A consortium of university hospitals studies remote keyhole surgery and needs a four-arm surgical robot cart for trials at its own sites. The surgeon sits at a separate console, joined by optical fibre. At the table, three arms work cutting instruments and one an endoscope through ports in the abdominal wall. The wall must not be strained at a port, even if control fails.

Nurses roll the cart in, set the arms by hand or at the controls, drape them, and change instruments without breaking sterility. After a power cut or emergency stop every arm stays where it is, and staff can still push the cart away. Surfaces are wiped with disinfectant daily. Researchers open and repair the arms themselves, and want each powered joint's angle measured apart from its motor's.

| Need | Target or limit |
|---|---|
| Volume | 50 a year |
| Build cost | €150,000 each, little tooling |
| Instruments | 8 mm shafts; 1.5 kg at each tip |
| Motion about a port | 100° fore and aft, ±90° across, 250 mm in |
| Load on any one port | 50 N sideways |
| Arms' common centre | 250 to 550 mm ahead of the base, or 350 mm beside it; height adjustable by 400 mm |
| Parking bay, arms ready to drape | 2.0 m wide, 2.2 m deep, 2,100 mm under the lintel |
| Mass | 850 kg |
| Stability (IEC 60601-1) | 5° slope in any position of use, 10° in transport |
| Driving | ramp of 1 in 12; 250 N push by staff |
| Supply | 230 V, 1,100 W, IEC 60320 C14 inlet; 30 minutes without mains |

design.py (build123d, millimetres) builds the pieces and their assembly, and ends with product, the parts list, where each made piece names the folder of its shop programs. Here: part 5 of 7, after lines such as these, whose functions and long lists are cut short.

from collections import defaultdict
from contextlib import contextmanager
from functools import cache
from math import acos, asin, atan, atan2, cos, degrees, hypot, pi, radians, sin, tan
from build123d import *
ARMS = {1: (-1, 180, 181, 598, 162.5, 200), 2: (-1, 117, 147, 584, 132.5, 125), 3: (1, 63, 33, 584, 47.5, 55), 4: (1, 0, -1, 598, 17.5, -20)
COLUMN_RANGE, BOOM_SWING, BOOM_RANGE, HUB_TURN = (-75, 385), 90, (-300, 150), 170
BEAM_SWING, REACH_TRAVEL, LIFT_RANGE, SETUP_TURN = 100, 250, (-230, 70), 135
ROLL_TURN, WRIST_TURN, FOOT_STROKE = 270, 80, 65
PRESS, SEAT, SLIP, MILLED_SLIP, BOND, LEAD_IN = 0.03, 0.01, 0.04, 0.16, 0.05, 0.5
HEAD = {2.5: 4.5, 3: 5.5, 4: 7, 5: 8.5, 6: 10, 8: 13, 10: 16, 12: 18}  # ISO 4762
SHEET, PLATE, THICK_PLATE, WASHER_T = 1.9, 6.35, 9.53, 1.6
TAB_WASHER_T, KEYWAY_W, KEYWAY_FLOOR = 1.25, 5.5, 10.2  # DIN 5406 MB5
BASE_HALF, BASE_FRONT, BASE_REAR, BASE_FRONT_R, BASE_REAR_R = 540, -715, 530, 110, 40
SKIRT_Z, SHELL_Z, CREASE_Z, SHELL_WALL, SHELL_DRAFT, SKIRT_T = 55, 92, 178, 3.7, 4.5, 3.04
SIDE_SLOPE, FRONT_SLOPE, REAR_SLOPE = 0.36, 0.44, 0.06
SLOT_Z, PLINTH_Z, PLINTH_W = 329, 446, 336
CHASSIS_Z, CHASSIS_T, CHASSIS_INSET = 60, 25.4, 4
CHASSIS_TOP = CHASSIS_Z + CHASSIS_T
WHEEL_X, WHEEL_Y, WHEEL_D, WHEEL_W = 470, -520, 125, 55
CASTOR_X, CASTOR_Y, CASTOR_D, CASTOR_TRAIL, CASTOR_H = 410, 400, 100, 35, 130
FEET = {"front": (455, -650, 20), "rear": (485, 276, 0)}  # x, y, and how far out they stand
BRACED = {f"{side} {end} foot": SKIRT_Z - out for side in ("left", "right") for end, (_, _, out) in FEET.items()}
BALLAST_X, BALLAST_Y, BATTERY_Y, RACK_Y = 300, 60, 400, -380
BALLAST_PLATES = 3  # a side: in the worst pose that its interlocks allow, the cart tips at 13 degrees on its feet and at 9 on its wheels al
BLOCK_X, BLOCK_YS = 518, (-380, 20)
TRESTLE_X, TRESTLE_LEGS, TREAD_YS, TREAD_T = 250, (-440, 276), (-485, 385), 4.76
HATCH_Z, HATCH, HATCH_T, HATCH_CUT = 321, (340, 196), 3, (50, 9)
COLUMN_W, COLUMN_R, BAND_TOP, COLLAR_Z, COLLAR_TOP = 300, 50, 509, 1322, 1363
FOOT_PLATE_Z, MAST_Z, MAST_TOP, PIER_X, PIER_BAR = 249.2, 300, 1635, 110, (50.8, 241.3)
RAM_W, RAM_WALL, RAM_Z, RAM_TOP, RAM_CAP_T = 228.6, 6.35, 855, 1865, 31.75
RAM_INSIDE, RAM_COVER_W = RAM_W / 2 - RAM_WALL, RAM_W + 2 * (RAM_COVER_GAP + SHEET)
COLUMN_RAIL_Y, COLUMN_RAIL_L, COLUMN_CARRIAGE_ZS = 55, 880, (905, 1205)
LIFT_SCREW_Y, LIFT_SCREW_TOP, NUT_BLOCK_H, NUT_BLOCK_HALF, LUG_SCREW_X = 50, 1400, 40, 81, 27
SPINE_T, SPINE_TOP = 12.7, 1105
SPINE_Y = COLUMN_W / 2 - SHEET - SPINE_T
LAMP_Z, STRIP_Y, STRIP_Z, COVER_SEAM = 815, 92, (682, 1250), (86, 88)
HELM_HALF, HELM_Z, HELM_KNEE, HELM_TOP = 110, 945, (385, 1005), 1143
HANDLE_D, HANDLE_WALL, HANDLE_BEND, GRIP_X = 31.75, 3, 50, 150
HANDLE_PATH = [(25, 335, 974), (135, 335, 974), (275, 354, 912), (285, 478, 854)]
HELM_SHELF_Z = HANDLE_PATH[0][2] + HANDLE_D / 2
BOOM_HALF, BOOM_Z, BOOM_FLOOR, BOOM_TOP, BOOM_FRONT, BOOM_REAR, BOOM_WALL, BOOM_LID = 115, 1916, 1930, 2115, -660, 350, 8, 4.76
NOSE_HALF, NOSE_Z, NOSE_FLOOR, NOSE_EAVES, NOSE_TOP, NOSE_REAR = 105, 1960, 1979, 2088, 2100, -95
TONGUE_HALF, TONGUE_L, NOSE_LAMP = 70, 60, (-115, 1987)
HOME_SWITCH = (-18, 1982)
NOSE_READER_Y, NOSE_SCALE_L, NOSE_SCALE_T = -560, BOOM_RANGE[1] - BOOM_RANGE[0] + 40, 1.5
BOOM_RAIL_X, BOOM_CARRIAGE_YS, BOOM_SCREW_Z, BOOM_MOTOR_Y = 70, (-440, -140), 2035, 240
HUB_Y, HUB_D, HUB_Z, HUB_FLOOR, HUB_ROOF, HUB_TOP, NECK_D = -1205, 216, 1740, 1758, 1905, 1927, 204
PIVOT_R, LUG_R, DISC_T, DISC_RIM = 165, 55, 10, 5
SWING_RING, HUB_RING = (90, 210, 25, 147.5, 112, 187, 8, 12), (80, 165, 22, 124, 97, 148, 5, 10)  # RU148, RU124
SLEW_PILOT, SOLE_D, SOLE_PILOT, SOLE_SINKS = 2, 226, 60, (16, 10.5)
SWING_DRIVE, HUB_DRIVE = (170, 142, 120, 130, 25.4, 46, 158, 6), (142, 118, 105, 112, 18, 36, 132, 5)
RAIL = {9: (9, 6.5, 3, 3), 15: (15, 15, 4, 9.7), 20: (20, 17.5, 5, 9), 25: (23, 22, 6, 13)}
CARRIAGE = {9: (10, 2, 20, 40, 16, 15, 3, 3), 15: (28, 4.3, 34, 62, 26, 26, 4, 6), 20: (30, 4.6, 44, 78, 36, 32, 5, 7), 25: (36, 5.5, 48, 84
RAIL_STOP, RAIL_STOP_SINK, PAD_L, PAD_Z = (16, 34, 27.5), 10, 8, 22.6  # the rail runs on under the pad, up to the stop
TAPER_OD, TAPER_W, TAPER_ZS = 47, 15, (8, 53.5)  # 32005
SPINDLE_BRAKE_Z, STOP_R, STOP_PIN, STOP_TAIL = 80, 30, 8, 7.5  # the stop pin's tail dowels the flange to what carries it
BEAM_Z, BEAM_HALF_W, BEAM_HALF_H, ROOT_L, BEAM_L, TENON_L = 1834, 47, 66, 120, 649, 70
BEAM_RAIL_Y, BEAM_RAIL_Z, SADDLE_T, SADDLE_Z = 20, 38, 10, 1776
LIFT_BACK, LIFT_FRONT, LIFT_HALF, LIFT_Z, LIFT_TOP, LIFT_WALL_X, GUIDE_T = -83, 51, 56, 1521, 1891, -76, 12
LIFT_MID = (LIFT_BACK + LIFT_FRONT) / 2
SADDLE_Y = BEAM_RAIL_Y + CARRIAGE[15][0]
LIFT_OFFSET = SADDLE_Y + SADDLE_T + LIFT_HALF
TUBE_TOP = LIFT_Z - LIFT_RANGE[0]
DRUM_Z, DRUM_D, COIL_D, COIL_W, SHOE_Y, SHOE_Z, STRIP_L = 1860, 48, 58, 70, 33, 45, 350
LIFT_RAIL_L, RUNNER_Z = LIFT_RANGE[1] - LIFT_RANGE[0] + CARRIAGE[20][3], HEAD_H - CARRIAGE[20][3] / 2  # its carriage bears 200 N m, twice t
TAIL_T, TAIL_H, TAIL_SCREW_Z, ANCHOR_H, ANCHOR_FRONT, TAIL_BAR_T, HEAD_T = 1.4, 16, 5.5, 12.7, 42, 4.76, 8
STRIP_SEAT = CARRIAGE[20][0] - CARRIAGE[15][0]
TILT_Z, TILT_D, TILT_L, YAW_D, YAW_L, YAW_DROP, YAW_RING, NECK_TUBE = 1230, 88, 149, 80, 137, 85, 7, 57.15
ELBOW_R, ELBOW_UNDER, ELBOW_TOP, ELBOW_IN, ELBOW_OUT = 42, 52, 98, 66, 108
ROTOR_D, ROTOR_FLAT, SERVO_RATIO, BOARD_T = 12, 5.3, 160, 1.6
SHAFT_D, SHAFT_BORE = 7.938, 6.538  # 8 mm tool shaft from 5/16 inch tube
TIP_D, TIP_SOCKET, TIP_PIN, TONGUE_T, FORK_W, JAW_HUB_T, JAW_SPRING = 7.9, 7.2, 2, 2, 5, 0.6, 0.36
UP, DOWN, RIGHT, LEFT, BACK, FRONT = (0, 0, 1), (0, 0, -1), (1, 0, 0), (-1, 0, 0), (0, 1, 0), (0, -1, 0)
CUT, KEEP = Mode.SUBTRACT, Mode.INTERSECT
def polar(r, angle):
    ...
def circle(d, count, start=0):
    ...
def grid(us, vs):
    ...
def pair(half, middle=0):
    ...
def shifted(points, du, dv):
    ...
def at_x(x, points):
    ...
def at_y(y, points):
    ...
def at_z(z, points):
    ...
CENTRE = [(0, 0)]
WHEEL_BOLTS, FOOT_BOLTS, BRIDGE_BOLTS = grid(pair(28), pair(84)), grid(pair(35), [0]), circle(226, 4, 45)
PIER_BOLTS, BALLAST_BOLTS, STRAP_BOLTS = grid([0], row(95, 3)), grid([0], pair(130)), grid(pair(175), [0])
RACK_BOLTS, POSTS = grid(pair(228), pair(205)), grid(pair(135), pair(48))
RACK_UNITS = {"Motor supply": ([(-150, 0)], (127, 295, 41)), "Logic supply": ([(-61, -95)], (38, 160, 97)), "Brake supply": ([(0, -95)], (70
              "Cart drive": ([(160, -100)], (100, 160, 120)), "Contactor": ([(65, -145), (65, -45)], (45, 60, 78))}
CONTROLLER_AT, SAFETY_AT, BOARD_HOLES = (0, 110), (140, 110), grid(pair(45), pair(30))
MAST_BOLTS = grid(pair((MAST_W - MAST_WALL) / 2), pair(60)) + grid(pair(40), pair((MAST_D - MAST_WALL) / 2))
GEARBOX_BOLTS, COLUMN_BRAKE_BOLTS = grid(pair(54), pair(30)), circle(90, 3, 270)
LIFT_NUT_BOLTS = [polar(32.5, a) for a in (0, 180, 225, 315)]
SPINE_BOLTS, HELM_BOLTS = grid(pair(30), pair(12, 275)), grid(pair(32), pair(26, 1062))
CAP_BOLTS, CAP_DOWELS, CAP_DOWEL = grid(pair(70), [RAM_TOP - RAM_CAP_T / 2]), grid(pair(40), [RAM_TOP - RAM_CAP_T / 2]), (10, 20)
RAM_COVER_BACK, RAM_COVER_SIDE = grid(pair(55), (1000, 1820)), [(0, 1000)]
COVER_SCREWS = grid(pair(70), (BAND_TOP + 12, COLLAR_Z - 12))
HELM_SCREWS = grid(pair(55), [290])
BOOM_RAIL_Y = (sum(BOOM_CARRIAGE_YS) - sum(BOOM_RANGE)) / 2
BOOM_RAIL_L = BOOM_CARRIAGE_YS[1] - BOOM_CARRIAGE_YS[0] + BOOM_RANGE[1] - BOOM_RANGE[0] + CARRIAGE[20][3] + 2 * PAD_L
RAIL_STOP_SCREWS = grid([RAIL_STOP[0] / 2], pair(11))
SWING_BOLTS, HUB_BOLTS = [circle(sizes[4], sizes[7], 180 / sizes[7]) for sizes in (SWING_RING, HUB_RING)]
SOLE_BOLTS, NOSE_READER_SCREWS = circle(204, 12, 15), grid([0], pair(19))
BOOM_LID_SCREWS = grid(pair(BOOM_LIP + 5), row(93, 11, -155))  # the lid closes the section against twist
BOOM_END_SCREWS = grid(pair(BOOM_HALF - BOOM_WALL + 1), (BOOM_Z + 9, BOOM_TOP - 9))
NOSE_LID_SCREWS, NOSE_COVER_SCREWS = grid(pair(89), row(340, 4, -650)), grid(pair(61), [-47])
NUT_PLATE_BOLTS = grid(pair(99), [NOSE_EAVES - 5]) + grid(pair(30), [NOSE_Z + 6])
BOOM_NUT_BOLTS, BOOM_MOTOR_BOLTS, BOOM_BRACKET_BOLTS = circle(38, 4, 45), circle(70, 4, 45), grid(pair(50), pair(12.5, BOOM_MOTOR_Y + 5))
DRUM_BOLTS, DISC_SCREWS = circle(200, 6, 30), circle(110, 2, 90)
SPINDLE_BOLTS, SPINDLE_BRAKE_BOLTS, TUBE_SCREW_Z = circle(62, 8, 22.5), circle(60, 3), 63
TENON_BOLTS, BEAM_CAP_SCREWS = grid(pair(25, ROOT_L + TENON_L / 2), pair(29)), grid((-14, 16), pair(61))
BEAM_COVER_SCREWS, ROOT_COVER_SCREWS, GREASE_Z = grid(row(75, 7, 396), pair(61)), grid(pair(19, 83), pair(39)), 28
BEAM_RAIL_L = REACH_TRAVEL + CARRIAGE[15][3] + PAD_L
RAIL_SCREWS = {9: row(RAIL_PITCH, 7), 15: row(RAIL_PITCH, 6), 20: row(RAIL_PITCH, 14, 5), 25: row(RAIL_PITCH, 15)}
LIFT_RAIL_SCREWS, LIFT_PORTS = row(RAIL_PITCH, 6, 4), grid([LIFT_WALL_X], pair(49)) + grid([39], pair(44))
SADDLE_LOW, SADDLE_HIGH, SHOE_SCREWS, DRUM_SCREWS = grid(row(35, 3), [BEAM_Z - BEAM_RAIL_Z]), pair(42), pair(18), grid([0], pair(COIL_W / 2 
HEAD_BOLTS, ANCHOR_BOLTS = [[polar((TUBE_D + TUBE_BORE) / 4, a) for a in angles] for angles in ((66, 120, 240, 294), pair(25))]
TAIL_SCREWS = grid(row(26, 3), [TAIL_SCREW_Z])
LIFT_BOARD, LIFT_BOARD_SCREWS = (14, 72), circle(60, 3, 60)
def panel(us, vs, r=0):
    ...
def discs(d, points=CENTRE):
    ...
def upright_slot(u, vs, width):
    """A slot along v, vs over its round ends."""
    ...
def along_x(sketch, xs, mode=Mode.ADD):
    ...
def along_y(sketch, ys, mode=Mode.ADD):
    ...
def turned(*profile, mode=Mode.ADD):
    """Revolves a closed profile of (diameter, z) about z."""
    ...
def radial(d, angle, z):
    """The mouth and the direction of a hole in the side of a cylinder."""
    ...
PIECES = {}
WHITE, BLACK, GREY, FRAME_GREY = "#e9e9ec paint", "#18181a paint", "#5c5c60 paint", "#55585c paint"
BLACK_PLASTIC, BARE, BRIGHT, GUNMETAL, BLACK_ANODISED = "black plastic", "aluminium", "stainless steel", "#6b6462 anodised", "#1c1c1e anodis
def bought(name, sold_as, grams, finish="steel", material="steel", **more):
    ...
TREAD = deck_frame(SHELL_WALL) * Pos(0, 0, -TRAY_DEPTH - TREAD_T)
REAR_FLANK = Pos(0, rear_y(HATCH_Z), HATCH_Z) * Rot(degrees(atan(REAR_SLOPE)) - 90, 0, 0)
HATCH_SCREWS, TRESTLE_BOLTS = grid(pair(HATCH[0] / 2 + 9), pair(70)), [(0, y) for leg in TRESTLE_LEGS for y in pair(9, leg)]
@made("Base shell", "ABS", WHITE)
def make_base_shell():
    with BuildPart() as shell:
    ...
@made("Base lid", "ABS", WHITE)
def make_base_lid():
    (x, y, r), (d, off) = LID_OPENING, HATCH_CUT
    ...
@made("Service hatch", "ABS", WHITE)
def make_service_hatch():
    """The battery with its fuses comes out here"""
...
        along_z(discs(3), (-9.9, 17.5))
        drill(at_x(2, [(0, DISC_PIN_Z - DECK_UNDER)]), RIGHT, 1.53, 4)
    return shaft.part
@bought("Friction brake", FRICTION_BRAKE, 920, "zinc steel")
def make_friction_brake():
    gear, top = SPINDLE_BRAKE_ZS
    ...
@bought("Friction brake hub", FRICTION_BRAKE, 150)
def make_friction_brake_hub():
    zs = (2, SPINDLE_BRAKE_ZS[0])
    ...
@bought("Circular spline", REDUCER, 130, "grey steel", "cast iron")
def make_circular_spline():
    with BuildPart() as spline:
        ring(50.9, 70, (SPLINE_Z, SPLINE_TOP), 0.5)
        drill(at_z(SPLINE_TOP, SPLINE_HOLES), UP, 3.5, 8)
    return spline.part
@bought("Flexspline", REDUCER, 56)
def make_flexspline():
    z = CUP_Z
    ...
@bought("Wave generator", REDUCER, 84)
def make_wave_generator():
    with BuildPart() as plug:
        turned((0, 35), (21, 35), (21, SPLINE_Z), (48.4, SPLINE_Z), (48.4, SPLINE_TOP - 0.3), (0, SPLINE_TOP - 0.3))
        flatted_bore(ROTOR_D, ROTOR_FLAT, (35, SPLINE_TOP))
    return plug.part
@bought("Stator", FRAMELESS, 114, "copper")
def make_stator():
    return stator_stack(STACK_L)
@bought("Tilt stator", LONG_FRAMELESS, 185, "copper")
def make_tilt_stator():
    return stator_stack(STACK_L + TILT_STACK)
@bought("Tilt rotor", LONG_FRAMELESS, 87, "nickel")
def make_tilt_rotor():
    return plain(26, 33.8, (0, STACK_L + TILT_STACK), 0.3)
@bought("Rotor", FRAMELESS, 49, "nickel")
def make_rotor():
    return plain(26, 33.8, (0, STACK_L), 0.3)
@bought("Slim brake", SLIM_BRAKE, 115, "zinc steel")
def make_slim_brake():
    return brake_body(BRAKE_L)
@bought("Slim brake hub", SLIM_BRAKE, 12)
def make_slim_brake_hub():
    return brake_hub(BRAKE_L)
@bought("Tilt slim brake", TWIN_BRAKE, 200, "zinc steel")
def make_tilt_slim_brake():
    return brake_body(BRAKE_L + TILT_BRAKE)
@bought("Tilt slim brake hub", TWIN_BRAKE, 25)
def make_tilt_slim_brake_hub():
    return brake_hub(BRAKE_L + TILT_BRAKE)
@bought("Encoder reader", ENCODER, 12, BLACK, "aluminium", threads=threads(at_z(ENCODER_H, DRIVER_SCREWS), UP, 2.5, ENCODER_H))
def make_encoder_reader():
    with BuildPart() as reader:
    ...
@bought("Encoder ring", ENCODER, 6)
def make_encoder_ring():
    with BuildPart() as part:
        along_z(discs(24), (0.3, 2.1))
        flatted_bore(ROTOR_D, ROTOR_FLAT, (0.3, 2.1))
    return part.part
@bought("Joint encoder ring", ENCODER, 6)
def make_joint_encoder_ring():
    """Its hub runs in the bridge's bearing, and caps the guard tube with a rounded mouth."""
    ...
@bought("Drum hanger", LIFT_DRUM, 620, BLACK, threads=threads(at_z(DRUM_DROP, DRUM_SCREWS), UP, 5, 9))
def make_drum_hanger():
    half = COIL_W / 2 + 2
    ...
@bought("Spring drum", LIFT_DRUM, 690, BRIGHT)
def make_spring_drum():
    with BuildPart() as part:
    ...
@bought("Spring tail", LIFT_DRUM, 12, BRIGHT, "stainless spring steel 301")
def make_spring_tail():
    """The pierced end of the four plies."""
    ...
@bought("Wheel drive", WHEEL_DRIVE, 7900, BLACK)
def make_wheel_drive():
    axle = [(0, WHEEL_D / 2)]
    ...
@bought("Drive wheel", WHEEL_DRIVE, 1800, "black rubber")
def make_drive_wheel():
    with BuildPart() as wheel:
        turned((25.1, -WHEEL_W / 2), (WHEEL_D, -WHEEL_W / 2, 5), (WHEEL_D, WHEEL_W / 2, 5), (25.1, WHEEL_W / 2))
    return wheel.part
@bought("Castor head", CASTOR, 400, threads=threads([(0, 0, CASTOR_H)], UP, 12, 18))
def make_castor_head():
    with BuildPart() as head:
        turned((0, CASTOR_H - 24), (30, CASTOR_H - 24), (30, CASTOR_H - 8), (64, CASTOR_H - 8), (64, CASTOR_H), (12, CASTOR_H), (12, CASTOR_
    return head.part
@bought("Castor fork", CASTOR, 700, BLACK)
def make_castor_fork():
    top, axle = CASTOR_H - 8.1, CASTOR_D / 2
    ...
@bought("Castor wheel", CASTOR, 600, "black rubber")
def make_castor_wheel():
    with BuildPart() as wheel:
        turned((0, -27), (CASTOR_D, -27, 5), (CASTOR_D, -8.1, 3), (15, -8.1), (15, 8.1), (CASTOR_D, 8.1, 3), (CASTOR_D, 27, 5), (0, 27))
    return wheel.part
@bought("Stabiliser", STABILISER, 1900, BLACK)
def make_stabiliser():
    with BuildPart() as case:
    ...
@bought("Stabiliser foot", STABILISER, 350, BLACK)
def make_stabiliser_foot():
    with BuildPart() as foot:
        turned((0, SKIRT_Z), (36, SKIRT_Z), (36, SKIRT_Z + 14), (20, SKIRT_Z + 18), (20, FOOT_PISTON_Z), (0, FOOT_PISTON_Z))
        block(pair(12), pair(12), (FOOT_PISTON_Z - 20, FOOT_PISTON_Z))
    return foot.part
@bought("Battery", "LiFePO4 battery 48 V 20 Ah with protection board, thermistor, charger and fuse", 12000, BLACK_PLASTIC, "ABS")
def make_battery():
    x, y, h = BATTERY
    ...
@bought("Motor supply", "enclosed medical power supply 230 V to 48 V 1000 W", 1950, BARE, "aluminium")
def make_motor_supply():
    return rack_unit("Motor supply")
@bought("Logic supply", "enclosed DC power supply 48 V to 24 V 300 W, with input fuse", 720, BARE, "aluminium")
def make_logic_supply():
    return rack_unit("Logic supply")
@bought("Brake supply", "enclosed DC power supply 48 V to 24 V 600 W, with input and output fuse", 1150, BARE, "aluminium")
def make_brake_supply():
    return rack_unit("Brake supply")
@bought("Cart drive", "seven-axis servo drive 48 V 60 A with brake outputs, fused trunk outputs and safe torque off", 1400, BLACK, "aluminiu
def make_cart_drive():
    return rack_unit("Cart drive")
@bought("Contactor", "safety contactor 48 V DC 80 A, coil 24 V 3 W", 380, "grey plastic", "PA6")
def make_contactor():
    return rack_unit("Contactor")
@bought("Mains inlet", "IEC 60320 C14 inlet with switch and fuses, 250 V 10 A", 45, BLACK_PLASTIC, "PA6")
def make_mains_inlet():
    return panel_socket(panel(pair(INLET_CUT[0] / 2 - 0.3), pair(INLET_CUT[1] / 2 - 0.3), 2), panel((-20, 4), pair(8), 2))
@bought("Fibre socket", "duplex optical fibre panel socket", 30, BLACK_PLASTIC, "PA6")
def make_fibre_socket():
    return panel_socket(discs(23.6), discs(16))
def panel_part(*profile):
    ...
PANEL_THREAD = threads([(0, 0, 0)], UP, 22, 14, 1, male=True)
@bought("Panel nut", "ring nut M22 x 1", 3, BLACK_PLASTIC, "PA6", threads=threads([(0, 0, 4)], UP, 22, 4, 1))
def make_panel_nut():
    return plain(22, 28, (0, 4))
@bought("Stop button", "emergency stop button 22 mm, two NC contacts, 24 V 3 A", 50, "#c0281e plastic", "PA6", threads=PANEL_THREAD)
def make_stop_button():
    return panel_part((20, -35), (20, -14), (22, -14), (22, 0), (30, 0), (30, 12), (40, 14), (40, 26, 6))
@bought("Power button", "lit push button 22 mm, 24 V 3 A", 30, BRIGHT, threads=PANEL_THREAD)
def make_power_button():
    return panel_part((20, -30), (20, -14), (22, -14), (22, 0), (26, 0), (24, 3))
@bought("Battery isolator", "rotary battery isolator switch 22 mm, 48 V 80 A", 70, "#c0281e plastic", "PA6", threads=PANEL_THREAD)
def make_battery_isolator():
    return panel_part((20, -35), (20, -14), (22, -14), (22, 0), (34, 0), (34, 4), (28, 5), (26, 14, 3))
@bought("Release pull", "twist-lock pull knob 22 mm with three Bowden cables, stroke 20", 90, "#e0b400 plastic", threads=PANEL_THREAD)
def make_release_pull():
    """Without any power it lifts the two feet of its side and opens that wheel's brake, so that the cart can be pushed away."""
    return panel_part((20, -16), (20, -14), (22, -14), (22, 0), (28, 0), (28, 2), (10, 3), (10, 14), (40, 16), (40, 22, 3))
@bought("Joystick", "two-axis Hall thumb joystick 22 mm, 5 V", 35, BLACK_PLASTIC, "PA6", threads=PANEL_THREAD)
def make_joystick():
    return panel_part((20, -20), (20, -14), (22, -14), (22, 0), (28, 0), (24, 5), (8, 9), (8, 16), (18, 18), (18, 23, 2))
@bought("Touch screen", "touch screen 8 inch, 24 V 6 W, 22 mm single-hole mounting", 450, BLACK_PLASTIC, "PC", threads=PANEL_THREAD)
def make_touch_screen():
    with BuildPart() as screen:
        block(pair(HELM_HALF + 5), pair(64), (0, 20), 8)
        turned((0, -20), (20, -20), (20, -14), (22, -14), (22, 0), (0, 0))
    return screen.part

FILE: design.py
def cable_bush(bore, hole, wall):
    with BuildPart() as bush:
        turned((bore, -wall), (hole - 0.6, -wall), (hole + 0.1, 1 - wall), (hole + 0.1, 0), (hole + 2, 0), (hole + 2, 1), (bore, 1, 0.8))
    return bush.part


@bought("Handle bush", "nylon cable bush for a 26 mm tube end", 2, BLACK_PLASTIC, "PA66")
def make_handle_bush():
    return cable_bush(22, HANDLE_D - 2 * HANDLE_WALL, 8)


@bought("Trunk bush", "nylon cable bush for a 25 mm hole", 4, BLACK_PLASTIC, "PA66")
def make_trunk_bush():
    return cable_bush(22, 25, 23)


@bought("Beam bush", "nylon cable bush for a 20 mm hole", 2, BLACK_PLASTIC, "PA66")
def make_beam_bush():
    return cable_bush(16, 20, 8)


@bought("Link bush", "nylon cable bush for a 7 mm hole", 0.2, BLACK_PLASTIC, "PA66")
def make_link_bush():
    return cable_bush(5, 7, 4)


@bought("Spar key", "sealed press-in membrane push button 18 mm, 24 V 0.05 A", 1, "#c9c9cd plastic", "PC")
def make_spar_key():
    return panel_part((14.09, -3), (14.09, 0), (18, 0), (18, 0.8), (14, 1.4))


@bought("Clutch button", "sealed flat push button 12 mm, 24 V 0.1 A", 4, "#c9c9cd plastic", "PC")
def make_clutch_button():
    return panel_part((12, -6), (12, 0), (19, 0), (18, 1))


@bought("Release button", "sealed flat push button 22 mm, 48 V 0.1 A", 5, "#c9c9cd plastic", "PC")
def make_release_button():
    return panel_part((22.4, -4), (22.4, 0), (25, 0), (24, 1))


@bought("Nose lamp", "LED module 5 mm with resistor, 5 V 0.2 W", 0.3, "#ffffff plastic", "PC")
def make_nose_lamp():
    return plain(0, 4.95, (-10, 0))


@bought("Column lamp", "LED indicator 22 mm, flat lens 44, 24 V 1 W", 25, "#f4f0ff plastic", "PC", threads=PANEL_THREAD)
def make_column_lamp():
    return panel_part((20, -16), (20, -14), (22, -14), (22, 0), (44, 0), (42, 2))


@bought("Light strip", "LED strip in opal profile, 24 V 4 W", 40, "#ffffff plastic", "PC")
def make_light_strip():
    with BuildPart() as strip:
        along_x(upright_slot(0, STRIP_Z, 14), pair(1.5))
    return strip.part


@bought("Grip switch", "handlebar enabling switch pad, 24 V 0.1 A", 25, "#55585c plastic", "TPE")
def make_grip_switch():
    with BuildPart() as pad:
        along_y(panel(pair(45), pair(10), 3), (-HANDLE_D / 2 - 2, -8))
        along_x(discs(HANDLE_D), pair(50), CUT)
    return pad.part


@bought("Aiming laser", "cross-line laser module 12 mm, class 1, 5 V 0.2 W", 14, "brass", "brass")
def make_aiming_laser():
    return plain(0, 12, (-8, 22))


ENDOSCOPE = "stereo chip-on-tip camera 8 mm with lead, 5 V"


@bought("Camera tip", ENDOSCOPE, 5, BRIGHT)
def make_camera_tip():
    return panel_part((TIP_D, -33), (TIP_D, 0), (SHAFT_BORE - BOND, 0), (SHAFT_BORE - BOND, 8))


@bought("Camera boot", "camera lead with moulded bend relief", 15, "black rubber", "TPE")
def make_camera_boot():
    return panel_part((8, -5), (8, 0), (18, 0), (8, 40), (7, 122))


# ======== Places, bodies, joints and the order of assembly
places, bodies, benches = defaultdict(list), defaultdict(list), [[]]
joins, joints, stops, couples, springs, drives, tools, tyres, harness = [], [], [], [], [], [], [], [], {}
WORLD, HUB = Pos(), Pos(0, HUB_Y)
SUN = {"crossed": True}  # the band is open: its first pulley stands still while the link swings round it, which turns the ratio round


def point(frame, at=(0, 0, 0)):
    return [round(v, 4) for v in (frame * Pos(*at)).position]


def direction(frame, way):
    return [round(v, 7) for v in (frame * Pos(*way)).position - frame.position]


def facing(at, out, x=None):
    return Location(Plane(at, x_dir=x, z_dir=out))


def copy_of(name, body, frame):
    places[name].append(frame)
    bodies[body].append(f"{name}-{len(places[name])}")
    return bodies[body][-1]


def step(copies, frame, way, travel):
    benches[-1].append({"put": copies, "from": direction(frame, way), "travel": travel} if benches[-1] else {"put": copies})
    return copies


def put(name, body, frame, way=UP, travel=60, **join):
    """One copy, which comes from way in its own frame; join names what it is pressed, glued or welded to."""
    copy, = step([copy_of(name, body, frame)], frame, way, travel)
    joins.extend([copy, other, how] for how, other in join.items())
    return copy


def unit(parts, frame, way=UP, travel=60):
    """The parts of a bought unit in one step: (name, body) or (name, body, shift)."""
    return step([copy_of(name, body, frame * (shift[0] if shift else WORLD)) for name, body, *shift in parts], frame, way, travel)

def screws(kind, size, length, body, frame, seats, out, travel=None, **more):
    """Cap screws are class 12.9, the others 10.9; in metal, all are set with medium thread lock."""
    thread = f"{size}x{length}" if kind == TAPPING else f"M{size}x{length}"
    name = f"{SCREW_NAMES[kind]} {thread}"
    PIECES[name] = {"bought": f"{kind} {thread}", **more}
    return step([copy_of(name, body, frame * facing(seat, out)) for seat in seats], frame, out, travel or length + 10)


@contextmanager
def bench(name, frame, way, travel, before=None):
    """What is built aside, and then put on as a whole; before: a move further out."""
    benches.append([])
    yield
    steps = benches.pop()
    step([f"@{name}"], frame, way, travel)
    if before:
        benches[-1][-1] = {"put": [f"@{name}"], "path": [direction(frame, Vector(way) * travel), direction(frame, before)]}
    benches[-1].insert(-1, {"group": name, "steps": steps})


def joint(name, kind, on, moves, frame, axis=UP, span=None, **more):
    joints.append({"name": name, "type": kind, "on": on, "moves": moves, "at": point(frame), "axis": direction(frame, axis), **({"range": list(span)} if span else {}), **more})


def stop(name, span, low, high=None):
    stops.extend({"joint": name, "at": at, "between": list(between)} for at, between in zip(span, (low, high or low)))


def drive(name, by, rated, peak, speed, brake=True, **more):
    drives.append({"joint": name, "by": list(by), "rated": rated, "peak": peak, "speed": speed, "brake": brake, **more})


def follow(follower, leader, between, **how):
    couples.append({"follows": follower, "drive": leader, "between": list(between), **how})


def pull(follower, leader, ratio):
    couples.append({"follows": follower, "drive": leader, "ratio": ratio, "cable": True})


def bearing(name, housing, outer_body, inner_body, frame, way=UP, travel=40):
    """Taper cups are pressed into their housing, slim rings set with retaining compound. Gives the inner ring."""
    outer, inner = unit([(f"{name} outer", outer_body), (f"{name} inner", inner_body)], frame, way, travel)
    joins.append([outer, housing, "press" if name == "Taper bearing" else "glue"])
    return inner


def pressed(shaft, *hubs):
    """Bearing rings have the light press of their catalogue; slim rings get retaining compound too"""
    joins.extend([hub, shaft, "press"] for hub in hubs)


def bonded(shaft, *hubs):
    """With retaining compound; a flat or square carries the torque."""
    joins.extend([hub, shaft, "glue"] for hub in hubs)


def on_panel(name, frame, wall):
    """A 22 mm control, and its ring nut behind the wall."""
    put(name, "cart", frame)
    put("Panel nut", "cart", frame * Pos(0, 0, -wall) * Rot(180, 0, 0), UP, 35)


def guide(size, rail_name, carriage_name, fixed, moving, frame, carriages, travel=50):
    """A rail and its carriages, which are pushed aside for the screws that they cover."""
    _, *copies = unit([(rail_name, fixed), *[(carriage_name, moving, Pos(x)) for x in carriages]], frame, UP, travel)
    (screw, seat), length, cover = RAIL[size][2:], {9: 6, 15: 16, 20: 20, 25: 25}[size], CARRIAGE[size][3] + HEAD[RAIL[size][2]]
    hidden = [u for u in RAIL_SCREWS[size] if any(abs(u - x) < cover / 2 for x in carriages)]
    screws(CAP, screw, length, fixed, frame, at_z(seat, [(u, 0) for u in RAIL_SCREWS[size] if u not in hidden]), UP)
    if hidden:
        screws(CAP, screw, length, fixed, frame, at_z(seat, grid(hidden, [0])), UP)
        benches[-1][-1]["aside"] = {copy: direction(frame, (cover if sum(carriages) < 0 else -cover, 0, 0)) for copy in copies}
    return copies


def rail_stop(body, frame):
    """frame lies at the rail's end, x away from it. Gives the pad."""
    put("Rail stop", body, frame)
    screws(CAP, 5, 25, body, frame, at_z(RAIL_STOP[2] - RAIL_STOP_SINK, RAIL_STOP_SCREWS), UP)
    return put("Stop pad", body, frame * facing((0, 0, PAD_Z), LEFT), UP, 12)


def locked_nut(body, frame, travel):
    """frame lies on the bearing, x toward the shaft's keyway."""
    put("Tab washer", body, frame, UP, travel)
    put("Lock nut", body, frame * Pos(0, 0, TAB_WASHER_T), UP, travel)


def cast_in_place(name, body, onto, frames):
    copies = [copy_of(name, body, frame) for frame in frames]
    benches[-1].append({"put": copies, "in_place": "poured"})
    joins.extend([copy, onto, "glue"] for copy in copies)


def running_gear(side, x, turn):
    at = Pos(x * WHEEL_X, WHEEL_Y) * Rot(0, 0, turn)
    axle = Pos(0, 0, WHEEL_D / 2)
    case, wheel = unit([("Wheel drive", "cart"), ("Drive wheel", f"{side} wheel", axle * Rot(0, 90, 0))], at, UP, 100)
    screws(CAP, 8, 25, "cart", at, at_z(CHASSIS_TOP + 10, WHEEL_BOLTS), UP)
    joint(f"{side} wheel", "hinge", "cart", f"{side} wheel", at * axle, (x, 0, 0))
    drive(f"{side} wheel", (case, wheel), 50, 120, 700)
    tyres.append([f"{side} wheel", wheel])

    for end, (u, y, out) in FEET.items():  # the stroke goes 10 past the floor; in use a foot stops at its set current
        name, at, span = f"{side} {end} foot", Pos(x * u, y), (-out, FOOT_STROKE - out)
        foot = unit([("Stabiliser", "cart"), ("Stabiliser foot", name, Pos(0, 0, -out))], at)
        screws(CAP, 8, 25, "cart", at, at_z(CHASSIS_TOP + 10, FOOT_BOLTS), UP)
        joint(name, "slide", "cart", name, at * Pos(0, 0, CHASSIS_TOP), DOWN, span)
        stop(name, span, foot)
        drive(name, foot, 8000, 10000, 2.5)

    at = Pos(x * CASTOR_X, CASTOR_Y)
    step([copy_of("Bridge pillar", "cart", at * Pos(*p, CHASSIS_TOP)) for p in BRIDGE_BOLTS], at, UP, 30)
    put("Castor bridge", "cart", at * Pos(0, 0, CASTOR_H))
    screws(CAP, 8, 70, "cart", at, at_z(CASTOR_H + THICK_PLATE, BRIDGE_BOLTS), UP)
    axle, fork, roller = Pos(0, CASTOR_TRAIL, CASTOR_D / 2), f"{side} castor", f"{side} castor wheel"
    copies = unit([("Castor head", "cart"), ("Castor fork", fork), ("Castor wheel", roller, axle * Rot(0, 90, 0))], at, DOWN, 90)
    screws(CAP, 12, 25, "cart", at, at_z(CASTOR_H + THICK_PLATE, CENTRE), UP)
    joint(fork, "hinge", "cart", fork, at * Pos(0, 0, CASTOR_H - 15))
    joint(roller, "hinge", fork, roller, at * axle, RIGHT)
    tyres.append([roller, copies[2]])


def card_on_standoffs(name, body, frame, post="Board standoff", height=BOARD_POST[2]):
    step([copy_of(post, body, frame * Pos(*p)) for p in BOARD_HOLES], frame, UP, 20)
    put(name, body, frame * Pos(0, 0, height), UP, 20)
    screws(CAP, 3, 6, body, frame, at_z(height + BOARD_T, BOARD_HOLES), UP)


RACK = Pos(0, RACK_Y, CHASSIS_TOP + PLATE)


def build_base():
    chassis = put("Chassis", "cart", WORLD)
    put("Rack plate", "cart", RACK * Pos(0, 0, -PLATE))
    screws(CAP, 6, 16, "cart", RACK, at_z(0, RACK_BOLTS), UP)
    for side, x, turn in (("left", -1, 180), ("right", 1, 0)):
        running_gear(side, x, turn)
        at = Pos(x * BALLAST_X, BALLAST_Y, CHASSIS_TOP)
        for k in range(BALLAST_PLATES):
            put("Ballast plate", "cart", at * Pos(0, 0, k * CHASSIS_T))
        screws(CAP, 12, 100, "cart", at, at_z(BALLAST_PLATES * CHASSIS_T, BALLAST_BOLTS), UP)
        put("Pier", "cart", Pos(x * PIER_X))
        screws(CAP, 12, 50, "cart", Pos(x * PIER_X), at_z(CHASSIS_Z, PIER_BOLTS), DOWN)
        put("Trestle", "cart", Pos(x * TRESTLE_X))
        screws(CAP, 5, 35, "cart", Pos(x * TRESTLE_X), at_z(CHASSIS_Z, TRESTLE_BOLTS), DOWN)
    at = Pos(0, BATTERY_Y, CHASSIS_TOP)
    step([copy_of("Buffer", "cart", Pos(*p, CHASSIS_TOP)) for p in BATTERY_BUFFERS], WORLD, UP, 20)
    put("Battery", "cart", at)
    put("Battery strap", "cart", at, UP, 200)
    screws(CAP, 6, 16, "cart", at, at_z(SHEET, STRAP_BOLTS), UP)
    put("Earth lug", "cart", Pos(*EARTH_AT, CHASSIS_TOP), UP, 20)
    screws(CAP, 6, 16, "cart", WORLD, at_z(CHASSIS_TOP + WASHER_T, [EARTH_AT]), UP)
    for name, (spots, size) in RACK_UNITS.items():
        for spot in spots:
            put(name, "cart", RACK * Pos(*spot))
            screws(CAP, 4, 8, "cart", RACK * Pos(*spot), at_z(2, unit_feet(size)), UP)
    card_on_standoffs("Controller board", "cart", RACK * Pos(*CONTROLLER_AT))
    card_on_standoffs("Safety board", "cart", RACK * Pos(*SAFETY_AT))
    return chassis


def build_mast():
    """Gives the mast, whose slots stop the lift."""
    ends = (("lift screw", 1, 0), ("safety screw", -1, 180))
    with bench("mast", WORLD, UP, 200):
        mast = put("Mast", "cart", WORLD)
        with bench("lift drive", WORLD, DOWN, 1150):
            put("Nut block", "ram", Pos(0, 0, RAM_Z))
            shafts = []
            for body, y, turn in ends:
                at = Pos(0, y * LIFT_SCREW_Y) * Rot(0, 0, turn)
                shaft, nut = unit([("Lift screw", body), ("Lift nut", "ram", Pos(0, 0, RAM_Z))], at, DOWN, 550)
                screws(CAP, 8, 25, "ram", at, at_z(RAM_Z - 12, LIFT_NUT_BOLTS), DOWN)
                joint(body, "hinge", "cart", body, at * Pos(0, 0, MAST_Z))
                follow(body, "column lift", (shaft, nut), ratio=-36, unit=True)
                shafts.append(shaft)
            with bench("foot plate", WORLD, DOWN, 120):
                plate = put("Foot plate", "cart", WORLD)
                for (body, y, _), shaft in zip(ends, shafts):
                    pressed(shaft, bearing("Taper bearing", plate, "cart", body, Pos(0, y * LIFT_SCREW_Y, MAST_Z - TAPER_W)))
            for (body, y, turn), shaft in zip(ends, shafts):
                at = Pos(0, y * LIFT_SCREW_Y, LIFT_LOCK_Z)
                pressed(shaft, bearing("Taper bearing", plate, "cart", body, at, DOWN, 80))
                locked_nut(body, at * Rot(0, 0, turn) * Rot(180, 0, 0), 70)
        screws(CAP, 8, 60, "cart", WORLD, at_z(FOOT_PLATE_Z + 9, MAST_BOLTS), DOWN)
        at = Pos(0, LIFT_SCREW_Y, FOOT_PLATE_Z)
        motor = unit([("Lift motor", "cart"), ("Lift motor hub", "lift screw")], at, DOWN)
        screws(CAP, 6, 20, "cart", at, at_z(-10, GEARBOX_BOLTS), DOWN)
        at = Pos(0, -LIFT_SCREW_Y, FOOT_PLATE_Z)
        brake = unit([("Column brake", "cart"), ("Column brake hub", "safety screw", Rot(0, 0, 180))], at, DOWN)
        screws(CAP, 5, 60, "cart", at, at_z(-50, COLUMN_BRAKE_BOLTS), DOWN)
        bonded(shafts[0], motor[1])
        bonded(shafts[1], brake[1])
    screws(CAP, 12, 70, "cart", WORLD, at_z(MAST_Z, both_sides(PIER_BOLTS, PIER_X, 0)), UP)
    step([copy_of("Lid standoff", "cart", Pos(*p, MAST_Z)) for p in POSTS], WORLD, UP, 30)
    joint("column lift", "slide", "cart", "ram", Pos(0, 0, RAM_Z), UP, COLUMN_RANGE)
    drive("column lift", motor, 4000, 12000, 40)
    return mast


def cover_base(chassis):
    put("Helm spine", "cart", WORLD, BACK, 30)
    screws(CAP, 8, 25, "cart", WORLD, at_y(SPINE_Y + SPINE_T, SPINE_BOLTS), BACK)
    put("Front skirt", "cart", WORLD, DOWN, 100, glue=chassis)
    with bench("rear skirt", WORLD, BACK, 480):
        put("Rear skirt", "cart", WORLD, glue=chassis)
        for name, (x, z) in zip(("Battery isolator", "Release pull", "Release pull"), (ISOLATOR_AT, *RELEASE_PULLS)):
            on_panel(name, facing((x, BASE_REAR - CHASSIS_INSET + SKIRT_T, z), BACK, RIGHT), SKIRT_T)
    for name, (x, z) in (("Mains inlet", INLET_AT), ("Fibre socket", FIBRE_AT)):
        at = facing((x, BASE_REAR - CHASSIS_INSET + SKIRT_T, z), BACK, RIGHT)
        put(name, "cart", at)
        screws(BUTTON, 3, 6, "cart", at, at_z(3, INLET_SCREWS), UP)
    at = facing(at_y(BASE_REAR - CHASSIS_INSET, [SKIRT_EARTH])[0], FRONT, RIGHT)
    screws(BUTTON, 6, 10, "cart", at, at_z(-SKIRT_T, CENTRE), DOWN)
    put("Earth lug", "cart", at, UP, 12)
    put("Earth nut", "cart", at * Pos(0, 0, WASHER_T), UP, 12)
    with bench("base shell", WORLD, UP, 1600):
        shell = put("Base shell", "cart", WORLD)
        for x, y in grid(pair(BLOCK_X), BLOCK_YS):
            put("Shell block", "cart", Pos(x, y, CHASSIS_TOP) * Rot(0, 0, 0 if x > 0 else 180), LEFT, 30, glue=shell)
        at = Pos(0, BASE_FRONT + SHELL_DRAFT + FRONT_SLOPE * (SLOT_Z - CREASE_Z), SLOT_Z) * Rot(90 - degrees(atan(FRONT_SLOPE)), 0, 0)
        put("Slot insert", "cart", at, UP, 20, glue=shell)
        put("Seam gasket", "cart", WORLD, UP, 200, glue=shell)
    screws(CAP, 6, 35, "cart", WORLD, at_z(CHASSIS_Z, grid(pair(BLOCK_X), BLOCK_YS)), DOWN)
    with bench("base lid", WORLD, UP, 1500):
        put("Tread plate", "cart", TREAD, DOWN, 250, glue=put("Base lid", "cart", WORLD))
    put("Service hatch", "cart", REAR_FLANK, UP, 20)
    screws(TAPPING, 2.9, 9.5, "cart", REAR_FLANK, at_z(HATCH_T, HATCH_SCREWS), UP)
    for x in (-1, 1):
        put("Side accent", "cart", Pos(x * (BASE_HALF - CHASSIS_INSET + SKIRT_T + 1)), (x, 0, 0), 20, glue="Rear skirt-1")
    for turn in (0, 180):
        put("Column band", "cart", Rot(0, 0, turn), BACK, 160)
    step([copy_of("Band washer", "cart", Pos(*p, PLINTH_Z + 5)) for p in POSTS], WORLD, UP, 90)
    screws(CAP, 6, 20, "cart", WORLD, at_z(PLINTH_Z + 5 + WASHER_T, POSTS), UP)


def slew(names, body, other, top, ring_sizes, actuator, length):
    """An actuator under a plate and a crossed roller ring on its top."""
    frame, t = top * Pos(0, 0, -SLEW_PILOT), actuator[4]
    copies = unit([(f"{names} actuator", body), (f"{names} output", other)], frame * Pos(0, 0, -t), DOWN)
    screws(CAP, actuator[7], 20, body, frame, at_z(-t - 10, circle(actuator[6], 4, 22.5)), DOWN)
    unit([(f"{names} ring outer", body), (f"{names} ring inner", other)], frame)
    width, size, count = ring_sizes[2], ring_sizes[6], ring_sizes[7]
    screws(CAP, size, length, body, frame, at_z(width - size - 0.5, circle(ring_sizes[5], count)), UP)
    return copies


def build_ram(mast):
    for x, y in grid((-1, 1), pair(COLUMN_RAIL_Y)):
        guide(25, "Column rail", "Column carriage", "cart", "ram", facing((x * MAST_SEAT, y, COLUMN_RAIL_Z), (x, 0, 0), UP), [z - COLUMN_RAIL_Z for z in COLUMN_CARRIAGE_ZS])
    sides = [Pos(0, 0, RAM_Z) * Rot(0, 0, turn) for turn in (0, 180)]
    for at in sides:
        lug = put("Ram lug", "ram", at, BACK, 20)
        screws(CAP, 5, 20, "ram", at, at_y(CHOCK_FACE - LUG_SINK, LUG_SCREWS), BACK)
    stop("column lift", COLUMN_RANGE, (lug, mast))
    ram = put("Ram", "ram", WORLD, UP, 800)
    cast_in_place("Carriage chock", "ram", ram, [facing((x, y, z), (x, 0, 0), UP) for x in pair(CHOCK_FACE) for y, z in grid(pair(COLUMN_RAIL_Y), COLUMN_CARRIAGE_ZS)])
    cast_in_place("Lug chock", "ram", ram, sides)
    with bench("ram cap", WORLD, UP, 170):
        cap = put("Ram cap", "ram", WORLD)
        actuator = slew("Swing", "ram", "boom", Pos(0, 0, RAM_TOP), SWING_RING, SWING_DRIVE, 35)
    cast_in_place("Cap chock", "ram", ram, [Rot(0, 0, turn) for turn in range(0, 360, 90)])
    for s in (-1, 1):
        screws(CAP, 6, 16, "ram", WORLD, at_x(s * RAM_W / 2, RAM_CARRIAGE_HOLES), (s, 0, 0))
        screws(CAP, 8, 45, "ram", WORLD, at_y(s * RAM_W / 2, RAM_LUG_HOLES), (0, s, 0))
        screws(CAP, 8, 20, "ram", WORLD, at_y(s * RAM_W / 2, CAP_BOLTS), (0, s, 0))
    for turn in range(0, 360, 90):
        for seat in at_y(RAM_W / 2, CAP_DOWELS):
            put("Cap dowel", "ram", Rot(0, 0, turn) * facing(seat, FRONT), DOWN, 30, press=cap)
    # The swing has torque only while all four feet are on the floor, and the feet rise only while its cam switch finds the boom within 15 degrees of straight ahead.
    # Past 30 degrees a second cam cuts the boom motor's torque and sets its brake, and the swing's own enable then runs through the home switch: the boom goes across only with its nose drawn in.
    joint("boom swing", "hinge", "ram", "boom", Pos(0, 0, RAM_TOP), UP, pair(BOOM_SWING), after={**BRACED, "boom reach": BOOM_RANGE[0]})
    drive("boom swing", actuator, 265, 560, 10)


def cover_column():
    """To reach supplies and boards, open the isolator, take off the helm, slide the column cover up, and raise the base lid after it."""
    sides = lambda u: ((at_y(u, RAM_COVER_BACK), BACK), (at_x(u, RAM_COVER_SIDE), RIGHT), (at_x(-u, RAM_COVER_SIDE), LEFT))
    for seats, out in sides(RAM_W / 2):
        step([copy_of("Cover standoff", "ram", facing(seat, out)) for seat in seats], WORLD, out, 10)
    put("Ram cover", "ram", WORLD, UP, 1000)
    for seats, out in sides(RAM_COVER_W / 2):
        screws(BUTTON, 4, 8, "ram", WORLD, seats, out)
    half = COLUMN_W / 2
    with bench("column cover", WORLD, UP, 1450):
        cover = put("Column cover", "cart", WORLD)
        on_panel("Column lamp", facing((0, -half, LAMP_Z), FRONT), SHEET)
        laps = [put("Lap strip", "cart", Pos(x), BACK, 40, glue=cover) for x in pair(half - 1.5 * SHEET)]
        back = put("Column back", "cart", WORLD, BACK, 40)
        joins.extend([back, lap, "glue"] for lap in laps)
        for x in (-1, 1):
            put("Light strip", "cart", Pos(x * (half + 1.5), STRIP_Y), (x, 0, 0), 20, glue=back)
        for turn, skin in ((0, back), (180, cover)):
            put("Column collar", "cart", Rot(0, 0, turn), glue=skin)
    with bench("handle", WORLD, BACK, 40):
        bracket = put("Helm bracket", "cart", WORLD)
        handle = put("Handle", "cart", WORLD, DOWN, weld=bracket)  # TIG
        for x in pair(GRIP_X):
            put("Grip switch", "cart", Pos(x, *HANDLE_PATH[-1][1:]), FRONT, 20, glue=handle)
        for end, out in ((HANDLE_POINTS[0], LEFT), (HANDLE_POINTS[-1], RIGHT)):
            put("Handle bush", "cart", facing(end, out), UP, 15, press=handle)
    screws(CAP, 8, 20, "cart", WORLD, at_y(half + PLATE, HELM_BOLTS), BACK)
    with bench("helm", WORLD, UP, 200):
        put("Helm", "cart", WORLD)
        for name, spot in (("Touch screen", SCREEN_AT), ("Joystick", JOYSTICKS[0]), ("Joystick", JOYSTICKS[1])):
            on_panel(name, HELM_DESK * Pos(*spot), 3)
        for name, spot in zip(("Stop button", "Power button"), HELM_BUTTONS):
            on_panel(name, Pos(*spot, HELM_TOP), 3)
    screws(TAPPING, 2.9, 13, "cart", WORLD, at_z(HELM_SHELF_Z, HELM_SCREWS), DOWN)
    screws(TAPPING, 2.9, 9.5, "cart", WORLD, at_y(half, COVER_SCREWS), BACK)


def build_boom():
    with bench("boom", WORLD, UP, 60):
        put("Boom housing", "boom", WORLD)
        put("Swing spacer", "boom", Pos(0, 0, SOLE_Z), DOWN)
        screws(CAP, 8, 30, "boom", WORLD, at_z(SOLE_Z + SOLE_SINKS[1], SOLE_BOLTS), DOWN)
    screws(CAP, 8, 50, "boom", WORLD, at_z(BOOM_Z - SOLE_SINKS[0], SWING_BOLTS), UP, 90)
    for x in pair(BOOM_RAIL_X):
        seat = facing((x, BOOM_RAIL_Y, BOOM_FLOOR), UP, BACK)
        front, rear = guide(20, "Boom rail", "Boom carriage", "boom", "nose", seat, [y - BOOM_RAIL_Y for y in BOOM_CARRIAGE_YS], 200)
        home, out = [rail_stop("boom", seat * Rot(0, 0, turn) * Pos(BOOM_RAIL_L / 2)) for turn in (0, 180)]
    reader_at = Pos(0, NOSE_READER_Y, BOOM_FLOOR)
    put("Nose reader", "boom", reader_at, UP, 200)
    screws(CAP, 3, 10, "boom", reader_at, at_z(4, NOSE_READER_SCREWS), UP)
    motor_at, nut_at = facing((0, BOOM_MOTOR_Y, BOOM_SCREW_Z), FRONT, RIGHT), Pos(0, 0, BOOM_MOTOR_Y - NOSE_REAR)
    with bench("nose", WORLD, FRONT, 950):
        nose = put("Nose", "nose", WORLD)
        put("Nose scale", "nose", Pos(0, NOSE_READER_Y + sum(BOOM_RANGE) / 2, NOSE_Z), DOWN, 20, glue=nose)
        with bench("boom screw", WORLD, BACK, 240):
            put("Nut plate", "nose", WORLD)
            shaft, nut = unit([("Boom screw", "boom screw"), ("Boom nut", "nose", nut_at)], motor_at, UP, 360)
            screws(CAP, 5, 20, "nose", motor_at * nut_at, at_z(10, BOOM_NUT_BOLTS), UP)
        screws(CAP, 5, 20, "nose", WORLD, at_y(NOSE_REAR + NUT_PLATE_T - 5.5, NUT_PLATE_BOLTS), BACK)
    screws(CAP, 5, 25, "nose", WORLD, at_z(NOSE_FLOOR, NOSE_CARRIAGE_HOLES), UP)
    with bench("boom motor", WORLD, BACK, 150):
        put("Boom motor bracket", "boom", WORLD)
        motor = unit([("Boom motor", "boom"), ("Boom motor shaft", "boom screw")], motor_at, DOWN)
        screws(CAP, 5, 20, "boom", motor_at, at_z(-8, BOOM_MOTOR_BOLTS), DOWN)
        put("Home switch", "boom", facing(at_y(BOOM_MOTOR_Y, [HOME_SWITCH])[0], BACK), UP, 30)
    bonded(shaft, motor[1])
    screws(CAP, 6, 25, "boom", WORLD, at_z(BOOM_FLOOR + 14, BOOM_BRACKET_BOLTS), UP)
    put("Boom end", "boom", WORLD, BACK)
    screws(FLUSH, 4, 16, "boom", WORLD, at_y(BOOM_REAR + PLATE, BOOM_END_SCREWS), BACK)
    put("Boom bezel", "boom", WORLD, FRONT, 620)
    screws(CAP, 4, 12, "boom", WORLD, at_y(BOOM_FRONT - 5, BOOM_END_SCREWS[::2]), FRONT)
    joint("boom reach", "slide", "boom", "nose", motor_at, UP, BOOM_RANGE)
    stop("boom reach", BOOM_RANGE, (rear, home), (front, out))
    drive("boom reach", motor, 600, 2000, 50)
    joint("boom screw", "hinge", "boom", "boom screw", motor_at)
    follow("boom screw", "boom reach", (shaft, nut), ratio=-72, unit=True)

    with bench("hub", HUB, DOWN, 60):
        put("Hub roof", "hub", HUB)
        actuator = slew("Hub", "hub", "nose", HUB * Pos(0, 0, HUB_TOP), HUB_RING, HUB_DRIVE, 30)
        put("Hub drum", "hub", HUB, DOWN, 130)
        screws(CAP, 6, 25, "hub", HUB, at_z(HUB_TOP - 9, DRUM_BOLTS), UP)
        put("Hub spacer", "nose", HUB * Pos(0, 0, HUB_SPACER_Z))
        put("Neck", "nose", HUB)
    screws(CAP, 5, 60, "nose", HUB, at_z(NOSE_FLOOR, HUB_BOLTS), UP)
    put("Trunk bush", "nose", HUB * Pos(0, 0, NOSE_FLOOR), UP, 30, press=nose)
    joint("hub turn", "hinge", "nose", "hub", HUB * Pos(0, 0, HUB_TOP), UP, pair(HUB_TURN))
    drive("hub turn", actuator[::-1], 137, 330, 15)
    cover = put("Nose cover", "nose", HUB, FRONT, 120)
    put("Nose lamp", "nose", HUB * facing((0, *NOSE_LAMP), FRONT), UP, 25, glue=cover)
    screws(CAP, 4, 12, "nose", HUB, at_z(NOSE_FLOOR + 4, NOSE_COVER_SCREWS), UP)
    put("Nose light", "nose", HUB, FRONT, 80, glue=cover)
    put("Nose lid", "nose", WORLD, FRONT, 600)
    put("Nose cap", "nose", HUB, glue=cover)
    screws(CAP, 3, 12, "nose", WORLD, at_z(NOSE_TOP - 6, NOSE_LID_SCREWS), UP)
    put("Boom lid", "boom", WORLD)
    screws(FLUSH, 4, 10, "boom", WORLD, at_z(BOOM_TOP, BOOM_LID_SCREWS), UP)


def braked_spindle(housing, body, shaft_body, frame, turn):
    """Bearings, spindle, nut and brake in a housing. Gives the brake's two parts and the stop pin."""
    low, high = TAPER_ZS
    at = frame * Rot(0, 0, turn)
    rings = [bearing("Taper bearing", housing, body, shaft_body, frame * Pos(0, 0, low), DOWN),
             bearing("Taper bearing", housing, body, shaft_body, frame * Pos(0, 0, high), UP, 100)]
    with bench(f"spindle in {body}", frame, DOWN, 170):
        spindle = put("Spindle", shaft_body, at)
        pin = put("Stop pin", shaft_body, at * Pos(STOP_R, 0, -STOP_TAIL), UP, 25, press=spindle)
    locked_nut(shaft_body, at * Pos(0, 0, high + TAPER_W), 100)
    brake = unit([("Friction brake", body), ("Friction brake hub", shaft_body, Rot(0, 0, turn))], frame * Pos(0, 0, SPINDLE_BRAKE_Z), UP, 90)
    screws(CAP, 5, 40, body, frame, at_z(SPINDLE_BRAKE_Z + 31, SPINDLE_BRAKE_BOLTS), UP, 80)
    pressed(spindle, *rings)
    bonded(spindle, brake[1])
    return brake, pin


def stand_root(n):
    _, seat, heading, _, _, middle = ARMS[n]
    frame = HUB * Pos(*polar(PIVOT_R, seat), HUB_FLOOR) * Rot(0, 0, heading)
    with bench(f"root {n}", frame, UP, 30):
        root = put("Beam root", f"beam {n}", frame)
        put("Root cover", f"beam {n}", frame * Pos(0, 0, TAPER_ZS[0]), DOWN, 20)
        screws(BUTTON, 3, 8, f"beam {n}", frame, at_z(TAPER_ZS[0], ROOT_COVER_SCREWS), DOWN)
        for s in (-1, 1):
            screws(BUTTON, 4, 8, f"beam {n}", frame, at_y(s * BEAM_HALF_W, [(0, GREASE_Z)]), (0, s, 0))
        brake, pin = braked_spindle(root, f"beam {n}", "hub", frame, middle - heading)
    screws(CAP, 4, 16, "hub", frame * Rot(0, 0, middle - heading), at_z(HUB_Z + 7.5 - HUB_FLOOR, SPINDLE_BOLTS), DOWN)
    span = pair(BEAM_SWING / 2, middle - heading)
    joint(f"swing {n}", "hinge", "hub", f"beam {n}", frame * Pos(0, 0, 40), UP, span, holds_by=brake, after=room_for("swing", n))
    stop(f"swing {n}", span, (root, pin))


def close_hub():
    """The four roots are screwed to the floor on the bench, and go up into the roof with it."""
    under = HUB * Pos(0, 0, HUB_Z)
    with bench("hub floor", HUB, DOWN, 200):
        put("Hub floor", "hub", HUB)
        for n in ARMS:
            stand_root(n)
    with bench("hub disc", HUB, DOWN, 50):
        put("Aiming laser", "hub", under, glue=put("Hub disc", "hub", under))
        put("Disc gasket", "hub", under, UP, 30)
        card_on_standoffs("Hub board", "hub", under, "Hub standoff", HUB_POST[2])
    screws(FLUSH, 4, 16, "hub", under, at_z(-DISC_T, DISC_SCREWS), DOWN)
    screws(CAP, 6, 25, "hub", HUB, at_z(HUB_Z + 6.5, DRUM_BOLTS), DOWN)


def room_for(move, n):
    """How staff set the other joints before they turn one through its whole range by hand."""
    outer, beside, across = n in (1, 4), {1: 2, 2: 1, 3: 4, 4: 3}[n], 5 - n
    forward = {("swing", True): {beside: -15}, ("swing", False): {beside: 30}, ("turn", True): {n: 66, beside: -10, across: -12, 5 - beside: -10}, ("turn", False): {beside: 60}}
    return {"boom reach": BOOM_RANGE[1], **{f"swing {k}": -ARMS[k][0] * angle for k, angle in forward[move, outer].items()}}


def build_beam(n):
    """Gives the frame of the lift, on the tube's axis."""
    hand, seat, heading, distance = ARMS[n][:4]
    beam, lift = f"beam {n}", f"lift {n}"
    plan = HUB * Pos(*polar(PIVOT_R, seat)) * Rot(0, 0, heading)
    frame = plan * Pos(0, 0, BEAM_Z) * Rot(90 - 90 * hand, 0, 0)
    x, rail_x, strip_x = distance + LIFT_MID, BEAM_L - BEAM_RAIL_L / 2, BEAM_L - STRIP_L / 2 - 1
    with bench(beam, frame, RIGHT, 90):
        profile = put("Beam", beam, frame)
        put("Beam bush", beam, frame * facing((BEAM_CABLE_X, BEAM_RAIL_Y, 0), BACK), UP, 20, press=profile)
        for z in pair(BEAM_RAIL_Z):
            runner, = guide(15, "Beam rail", "Arm carriage", beam, lift, frame * facing((rail_x, BEAM_RAIL_Y, z), BACK, RIGHT), [x - rail_x])
            pad = rail_stop(beam, frame * facing((BEAM_L - BEAM_RAIL_L, BEAM_RAIL_Y, z), BACK, LEFT))
        brake = unit([("Brake strip", beam), ("Brake shoe", lift, Pos(x - strip_x))], frame * facing((strip_x, BEAM_RAIL_Y, 0), BACK, RIGHT))
        joins.append([brake[0], profile, "glue"])
        cap = put("Beam cap", beam, frame, RIGHT)
        screws(FLUSH, 4, 12, beam, frame, at_x(BEAM_L + PLATE, BEAM_CAP_SCREWS), RIGHT)
        put("Beam cover", beam, frame, FRONT, 110)
        screws(BUTTON, 3, 8, beam, frame, at_y(-BEAM_HALF_W, BEAM_COVER_SCREWS), FRONT)
        saddle = plan * Pos(x) * Rot(0, 0, 90 - 90 * hand) * Pos(0, SADDLE_Y)
        put("Saddle", lift, saddle, BACK)
        screws(CAP, 4, 10, lift, saddle, at_y(SADDLE_T - 5, SADDLE_SCREWS), BACK)
    screws(CAP, 8, 25, beam, frame, at_y(BEAM_RAIL_Y, TENON_BOLTS), BACK, 70)
    out = BEAM_L - CARRIAGE[15][3] / 2 - x
    span = (out - REACH_TRAVEL, out)
    joint(f"reach {n}", "slide", beam, lift, frame * Pos(x, SADDLE_Y), RIGHT, span, holds_by=brake)
    stop(f"reach {n}", span, (runner, pad), (runner, cap))
    harness[n] = {"root": plan * Pos(0, 0, BEAM_Z + ROOT_CABLE_Z), "beam": frame, "saddle": saddle, "port": frame * Pos(distance + LIFT_CABLE_X + 1)}
    return plan * Pos(distance, hand * LIFT_OFFSET)

def build_lift(n, frame):
    """Gives the frame of the wrist: x away from the remote centre, on the tilt axis."""
    hand, _, heading, _, wrist_heading = ARMS[n][:5]
    lift, tube, elbow = f"lift {n}", f"tube {n}", f"elbow {n}"
    turn = wrist_heading - heading
    wrist = frame * Pos(0, 0, TILT_Z) * Rot(0, 0, turn)
    head_at, spindle_at, drum_at = frame * Pos(0, 0, TUBE_TOP), frame * Pos(0, 0, SPINDLE_Z), frame * Pos(0, 0, DRUM_Z)
    wall, rise = frame * facing((LIFT_WALL_X, 0, LIFT_MIDDLE), RIGHT, UP), Pos(TUBE_TOP + RUNNER_Z - LIFT_MIDDLE)
    cowl_at = frame * Pos(LIFT_BACK, -hand * LIFT_HALF, sum(COWL_ZS) / 2) * Rot(90 - 90 * hand, 0, 0)
    board_at, anchor_at = head_at * Pos(0, 0, -HUB_POST[2] - BOARD_T), head_at * Pos(0, 0, HEAD_T)
    with bench(lift, frame, (0, hand, 0), 30):
        housing = put("Right lift housing" if hand > 0 else "Left lift housing", lift, frame)
        put("Rub strip", lift, frame * Pos(RUB_AT[0], -hand * (LIFT_HALF - 5 - RUB_T / 2), RUB_AT[1]), DOWN, 240)
        screws(FLUSH, 2.5, 10, lift, frame, at_y(-hand * LIFT_HALF, shifted(RUB_SCREWS, *RUB_AT)), (0, -hand, 0))
        put("Release button", lift, frame * facing((LIFT_BACK, 0, LIFT_BUTTON_Z), LEFT), UP, 20, glue=housing)
        with bench(f"tube head {n}", frame, UP, 400):
            head = put("Tube head", tube, head_at)
            step([copy_of("Hub standoff", tube, head_at * facing(seat, DOWN)) for seat in at_z(0, LIFT_BOARD_SCREWS)], head_at, DOWN, 20)
            put("Lift board", tube, board_at, DOWN, 20)
            screws(CAP, 3, 6, tube, board_at, at_z(0, LIFT_BOARD_SCREWS), DOWN)
            unit([("Lift rail", lift), ("Lift carriage", tube, rise)], wall, DOWN)
            seat = frame * facing((LIFT_WALL_X + STRIP_SEAT, hand * SHOE_Y, LIFT_STRIP_Z), RIGHT, UP)
            brake = unit([("Brake strip", lift), ("Brake shoe", tube, Pos(TUBE_TOP + SHOE_Z - LIFT_STRIP_Z))], seat, DOWN)
            screws(CAP, 5, 16, tube, head_at, at_x(HEAD_X + 11, RUNNER_SCREWS), RIGHT)
            screws(CAP, 4, 16, tube, head_at, at_x(HEAD_X + 11, shifted(grid([hand * SHOE_Y], SHOE_SCREWS), 0, SHOE_Z)), RIGHT)
        joins.append([brake[0], housing, "glue"])
        screws(FLUSH, 6, 16, lift, frame, at_x(LIFT_BACK, shifted(grid([0], LIFT_RAIL_SCREWS), 0, LIFT_MIDDLE)), LEFT, finish=WHITE)
        put("Loop strip", lift, frame * facing((LIFT_WALL_X + STRIP_SEAT, -hand * SHOE_Y, WALL_SCREW_Z), RIGHT, UP), LEFT, 180)
        screws(CAP, 2.5, 8, lift, frame, at_x(LIFT_BACK + 2.8, shifted(grid(pair(SHOE_Y), WALL_SCREWS), 0, WALL_SCREW_Z)), LEFT)
        put("Lift cowl", lift, cowl_at, LEFT, 20)
        screws(CAP, 3, 10, lift, cowl_at, at_x(-3, COWL_SCREWS), LEFT, COWL_R + 15)
        bush = put("Tube guide", lift, frame, DOWN)
        screws(CAP, 4, 12, lift, frame, at_z(LIFT_Z - GUIDE_T + 6.5, LIFT_PORTS), DOWN)
        with bench(tube, frame, DOWN, 260):
            put("Lift tube", tube, frame)
            with bench(f"turn joint {n}", frame, DOWN, 120):
                plug = put("Turn housing", tube, spindle_at)
                lock, pin = braked_spindle(plug, tube, elbow, spindle_at, turn)
            for angle in TUBE_SCREW_ANGLES:
                screws(FLUSH, 4, 10, tube, spindle_at, *radial(TUBE_SPIGOT, angle, TUBE_SCREW_Z))
        screws(CAP, 4, 16, tube, anchor_at, at_z(0, HEAD_BOLTS), UP, 160)
        with bench(f"balancer {n}", frame, UP, 160):  # it goes in with the tube pushed right up, where the spring is wound and slack
            unit([("Drum hanger", lift), ("Spring drum", f"drum {n}"), ("Spring tail", tube, Pos(0, 0, TUBE_TOP + HEAD_T - DRUM_Z))], drum_at)
            put("Spring anchor", tube, anchor_at, RIGHT, 20)
            put("Spring clamp", tube, anchor_at, LEFT, 20)
            screws(BUTTON, 4, 20, tube, anchor_at, at_x(ANCHOR_FRONT, TAIL_SCREWS), RIGHT)
        screws(CAP, 4, 30, tube, anchor_at, at_z(ANCHOR_H, ANCHOR_BOLTS), UP, 160)
        roof = put("Lift roof", lift, frame * Pos(0, 0, LIFT_TOP + THICK_PLATE / 2) * Rot(90 - 90 * hand, 0, 0), (0, 0, hand))
        screws(BUTTON, 5, 16, lift, frame, at_z(LIFT_TOP + THICK_PLATE, DRUM_SCREWS), UP)
        screws(BUTTON, 4, 16, lift, frame, at_z(LIFT_TOP + THICK_PLATE, LIFT_PORTS), UP)
        with bench(elbow, frame, DOWN, 130):
            bracket = put("Elbow", elbow, wrist * Rot(0, 0, 90 - 90 * hand))
            put("Sleeve", elbow, spindle_at, glue=bracket)
        screws(CAP, 4, 40, elbow, wrist, at_z(ELBOW_UNDER + 11.5, SPINDLE_BOLTS), DOWN, 60)
    screws(BUTTON, 5, 12, lift, frame, at_y(-hand * (LIFT_HALF - 5), LIFT_BOLTS), (0, hand, 0), 125)
    screws(BUTTON, 5, 20, lift, harness[n]["saddle"], at_z(LIFT_TOP + THICK_PLATE, grid(SADDLE_HIGH, [SADDLE_T / 2])), UP)
    joint(lift, "slide", lift, tube, head_at, UP, LIFT_RANGE, holds_by=brake)
    stop(lift, LIFT_RANGE, (head, bush), (head, roof))
    joint(f"drum {n}", "hinge", lift, f"drum {n}", drum_at, FRONT)
    pull(f"drum {n}", lift, round(degrees(2 / COIL_D), 3))
    span = pair(SETUP_TURN, -turn)
    joint(f"turn {n}", "hinge", tube, elbow, spindle_at * Pos(0, 0, 40), UP, span, holds_by=lock, after=room_for("turn", n))
    stop(f"turn {n}", span, (pin, plug))
    harness[n].update(lift=frame, elbow=wrist * Rot(0, 0, 90 - 90 * hand))
    return wrist
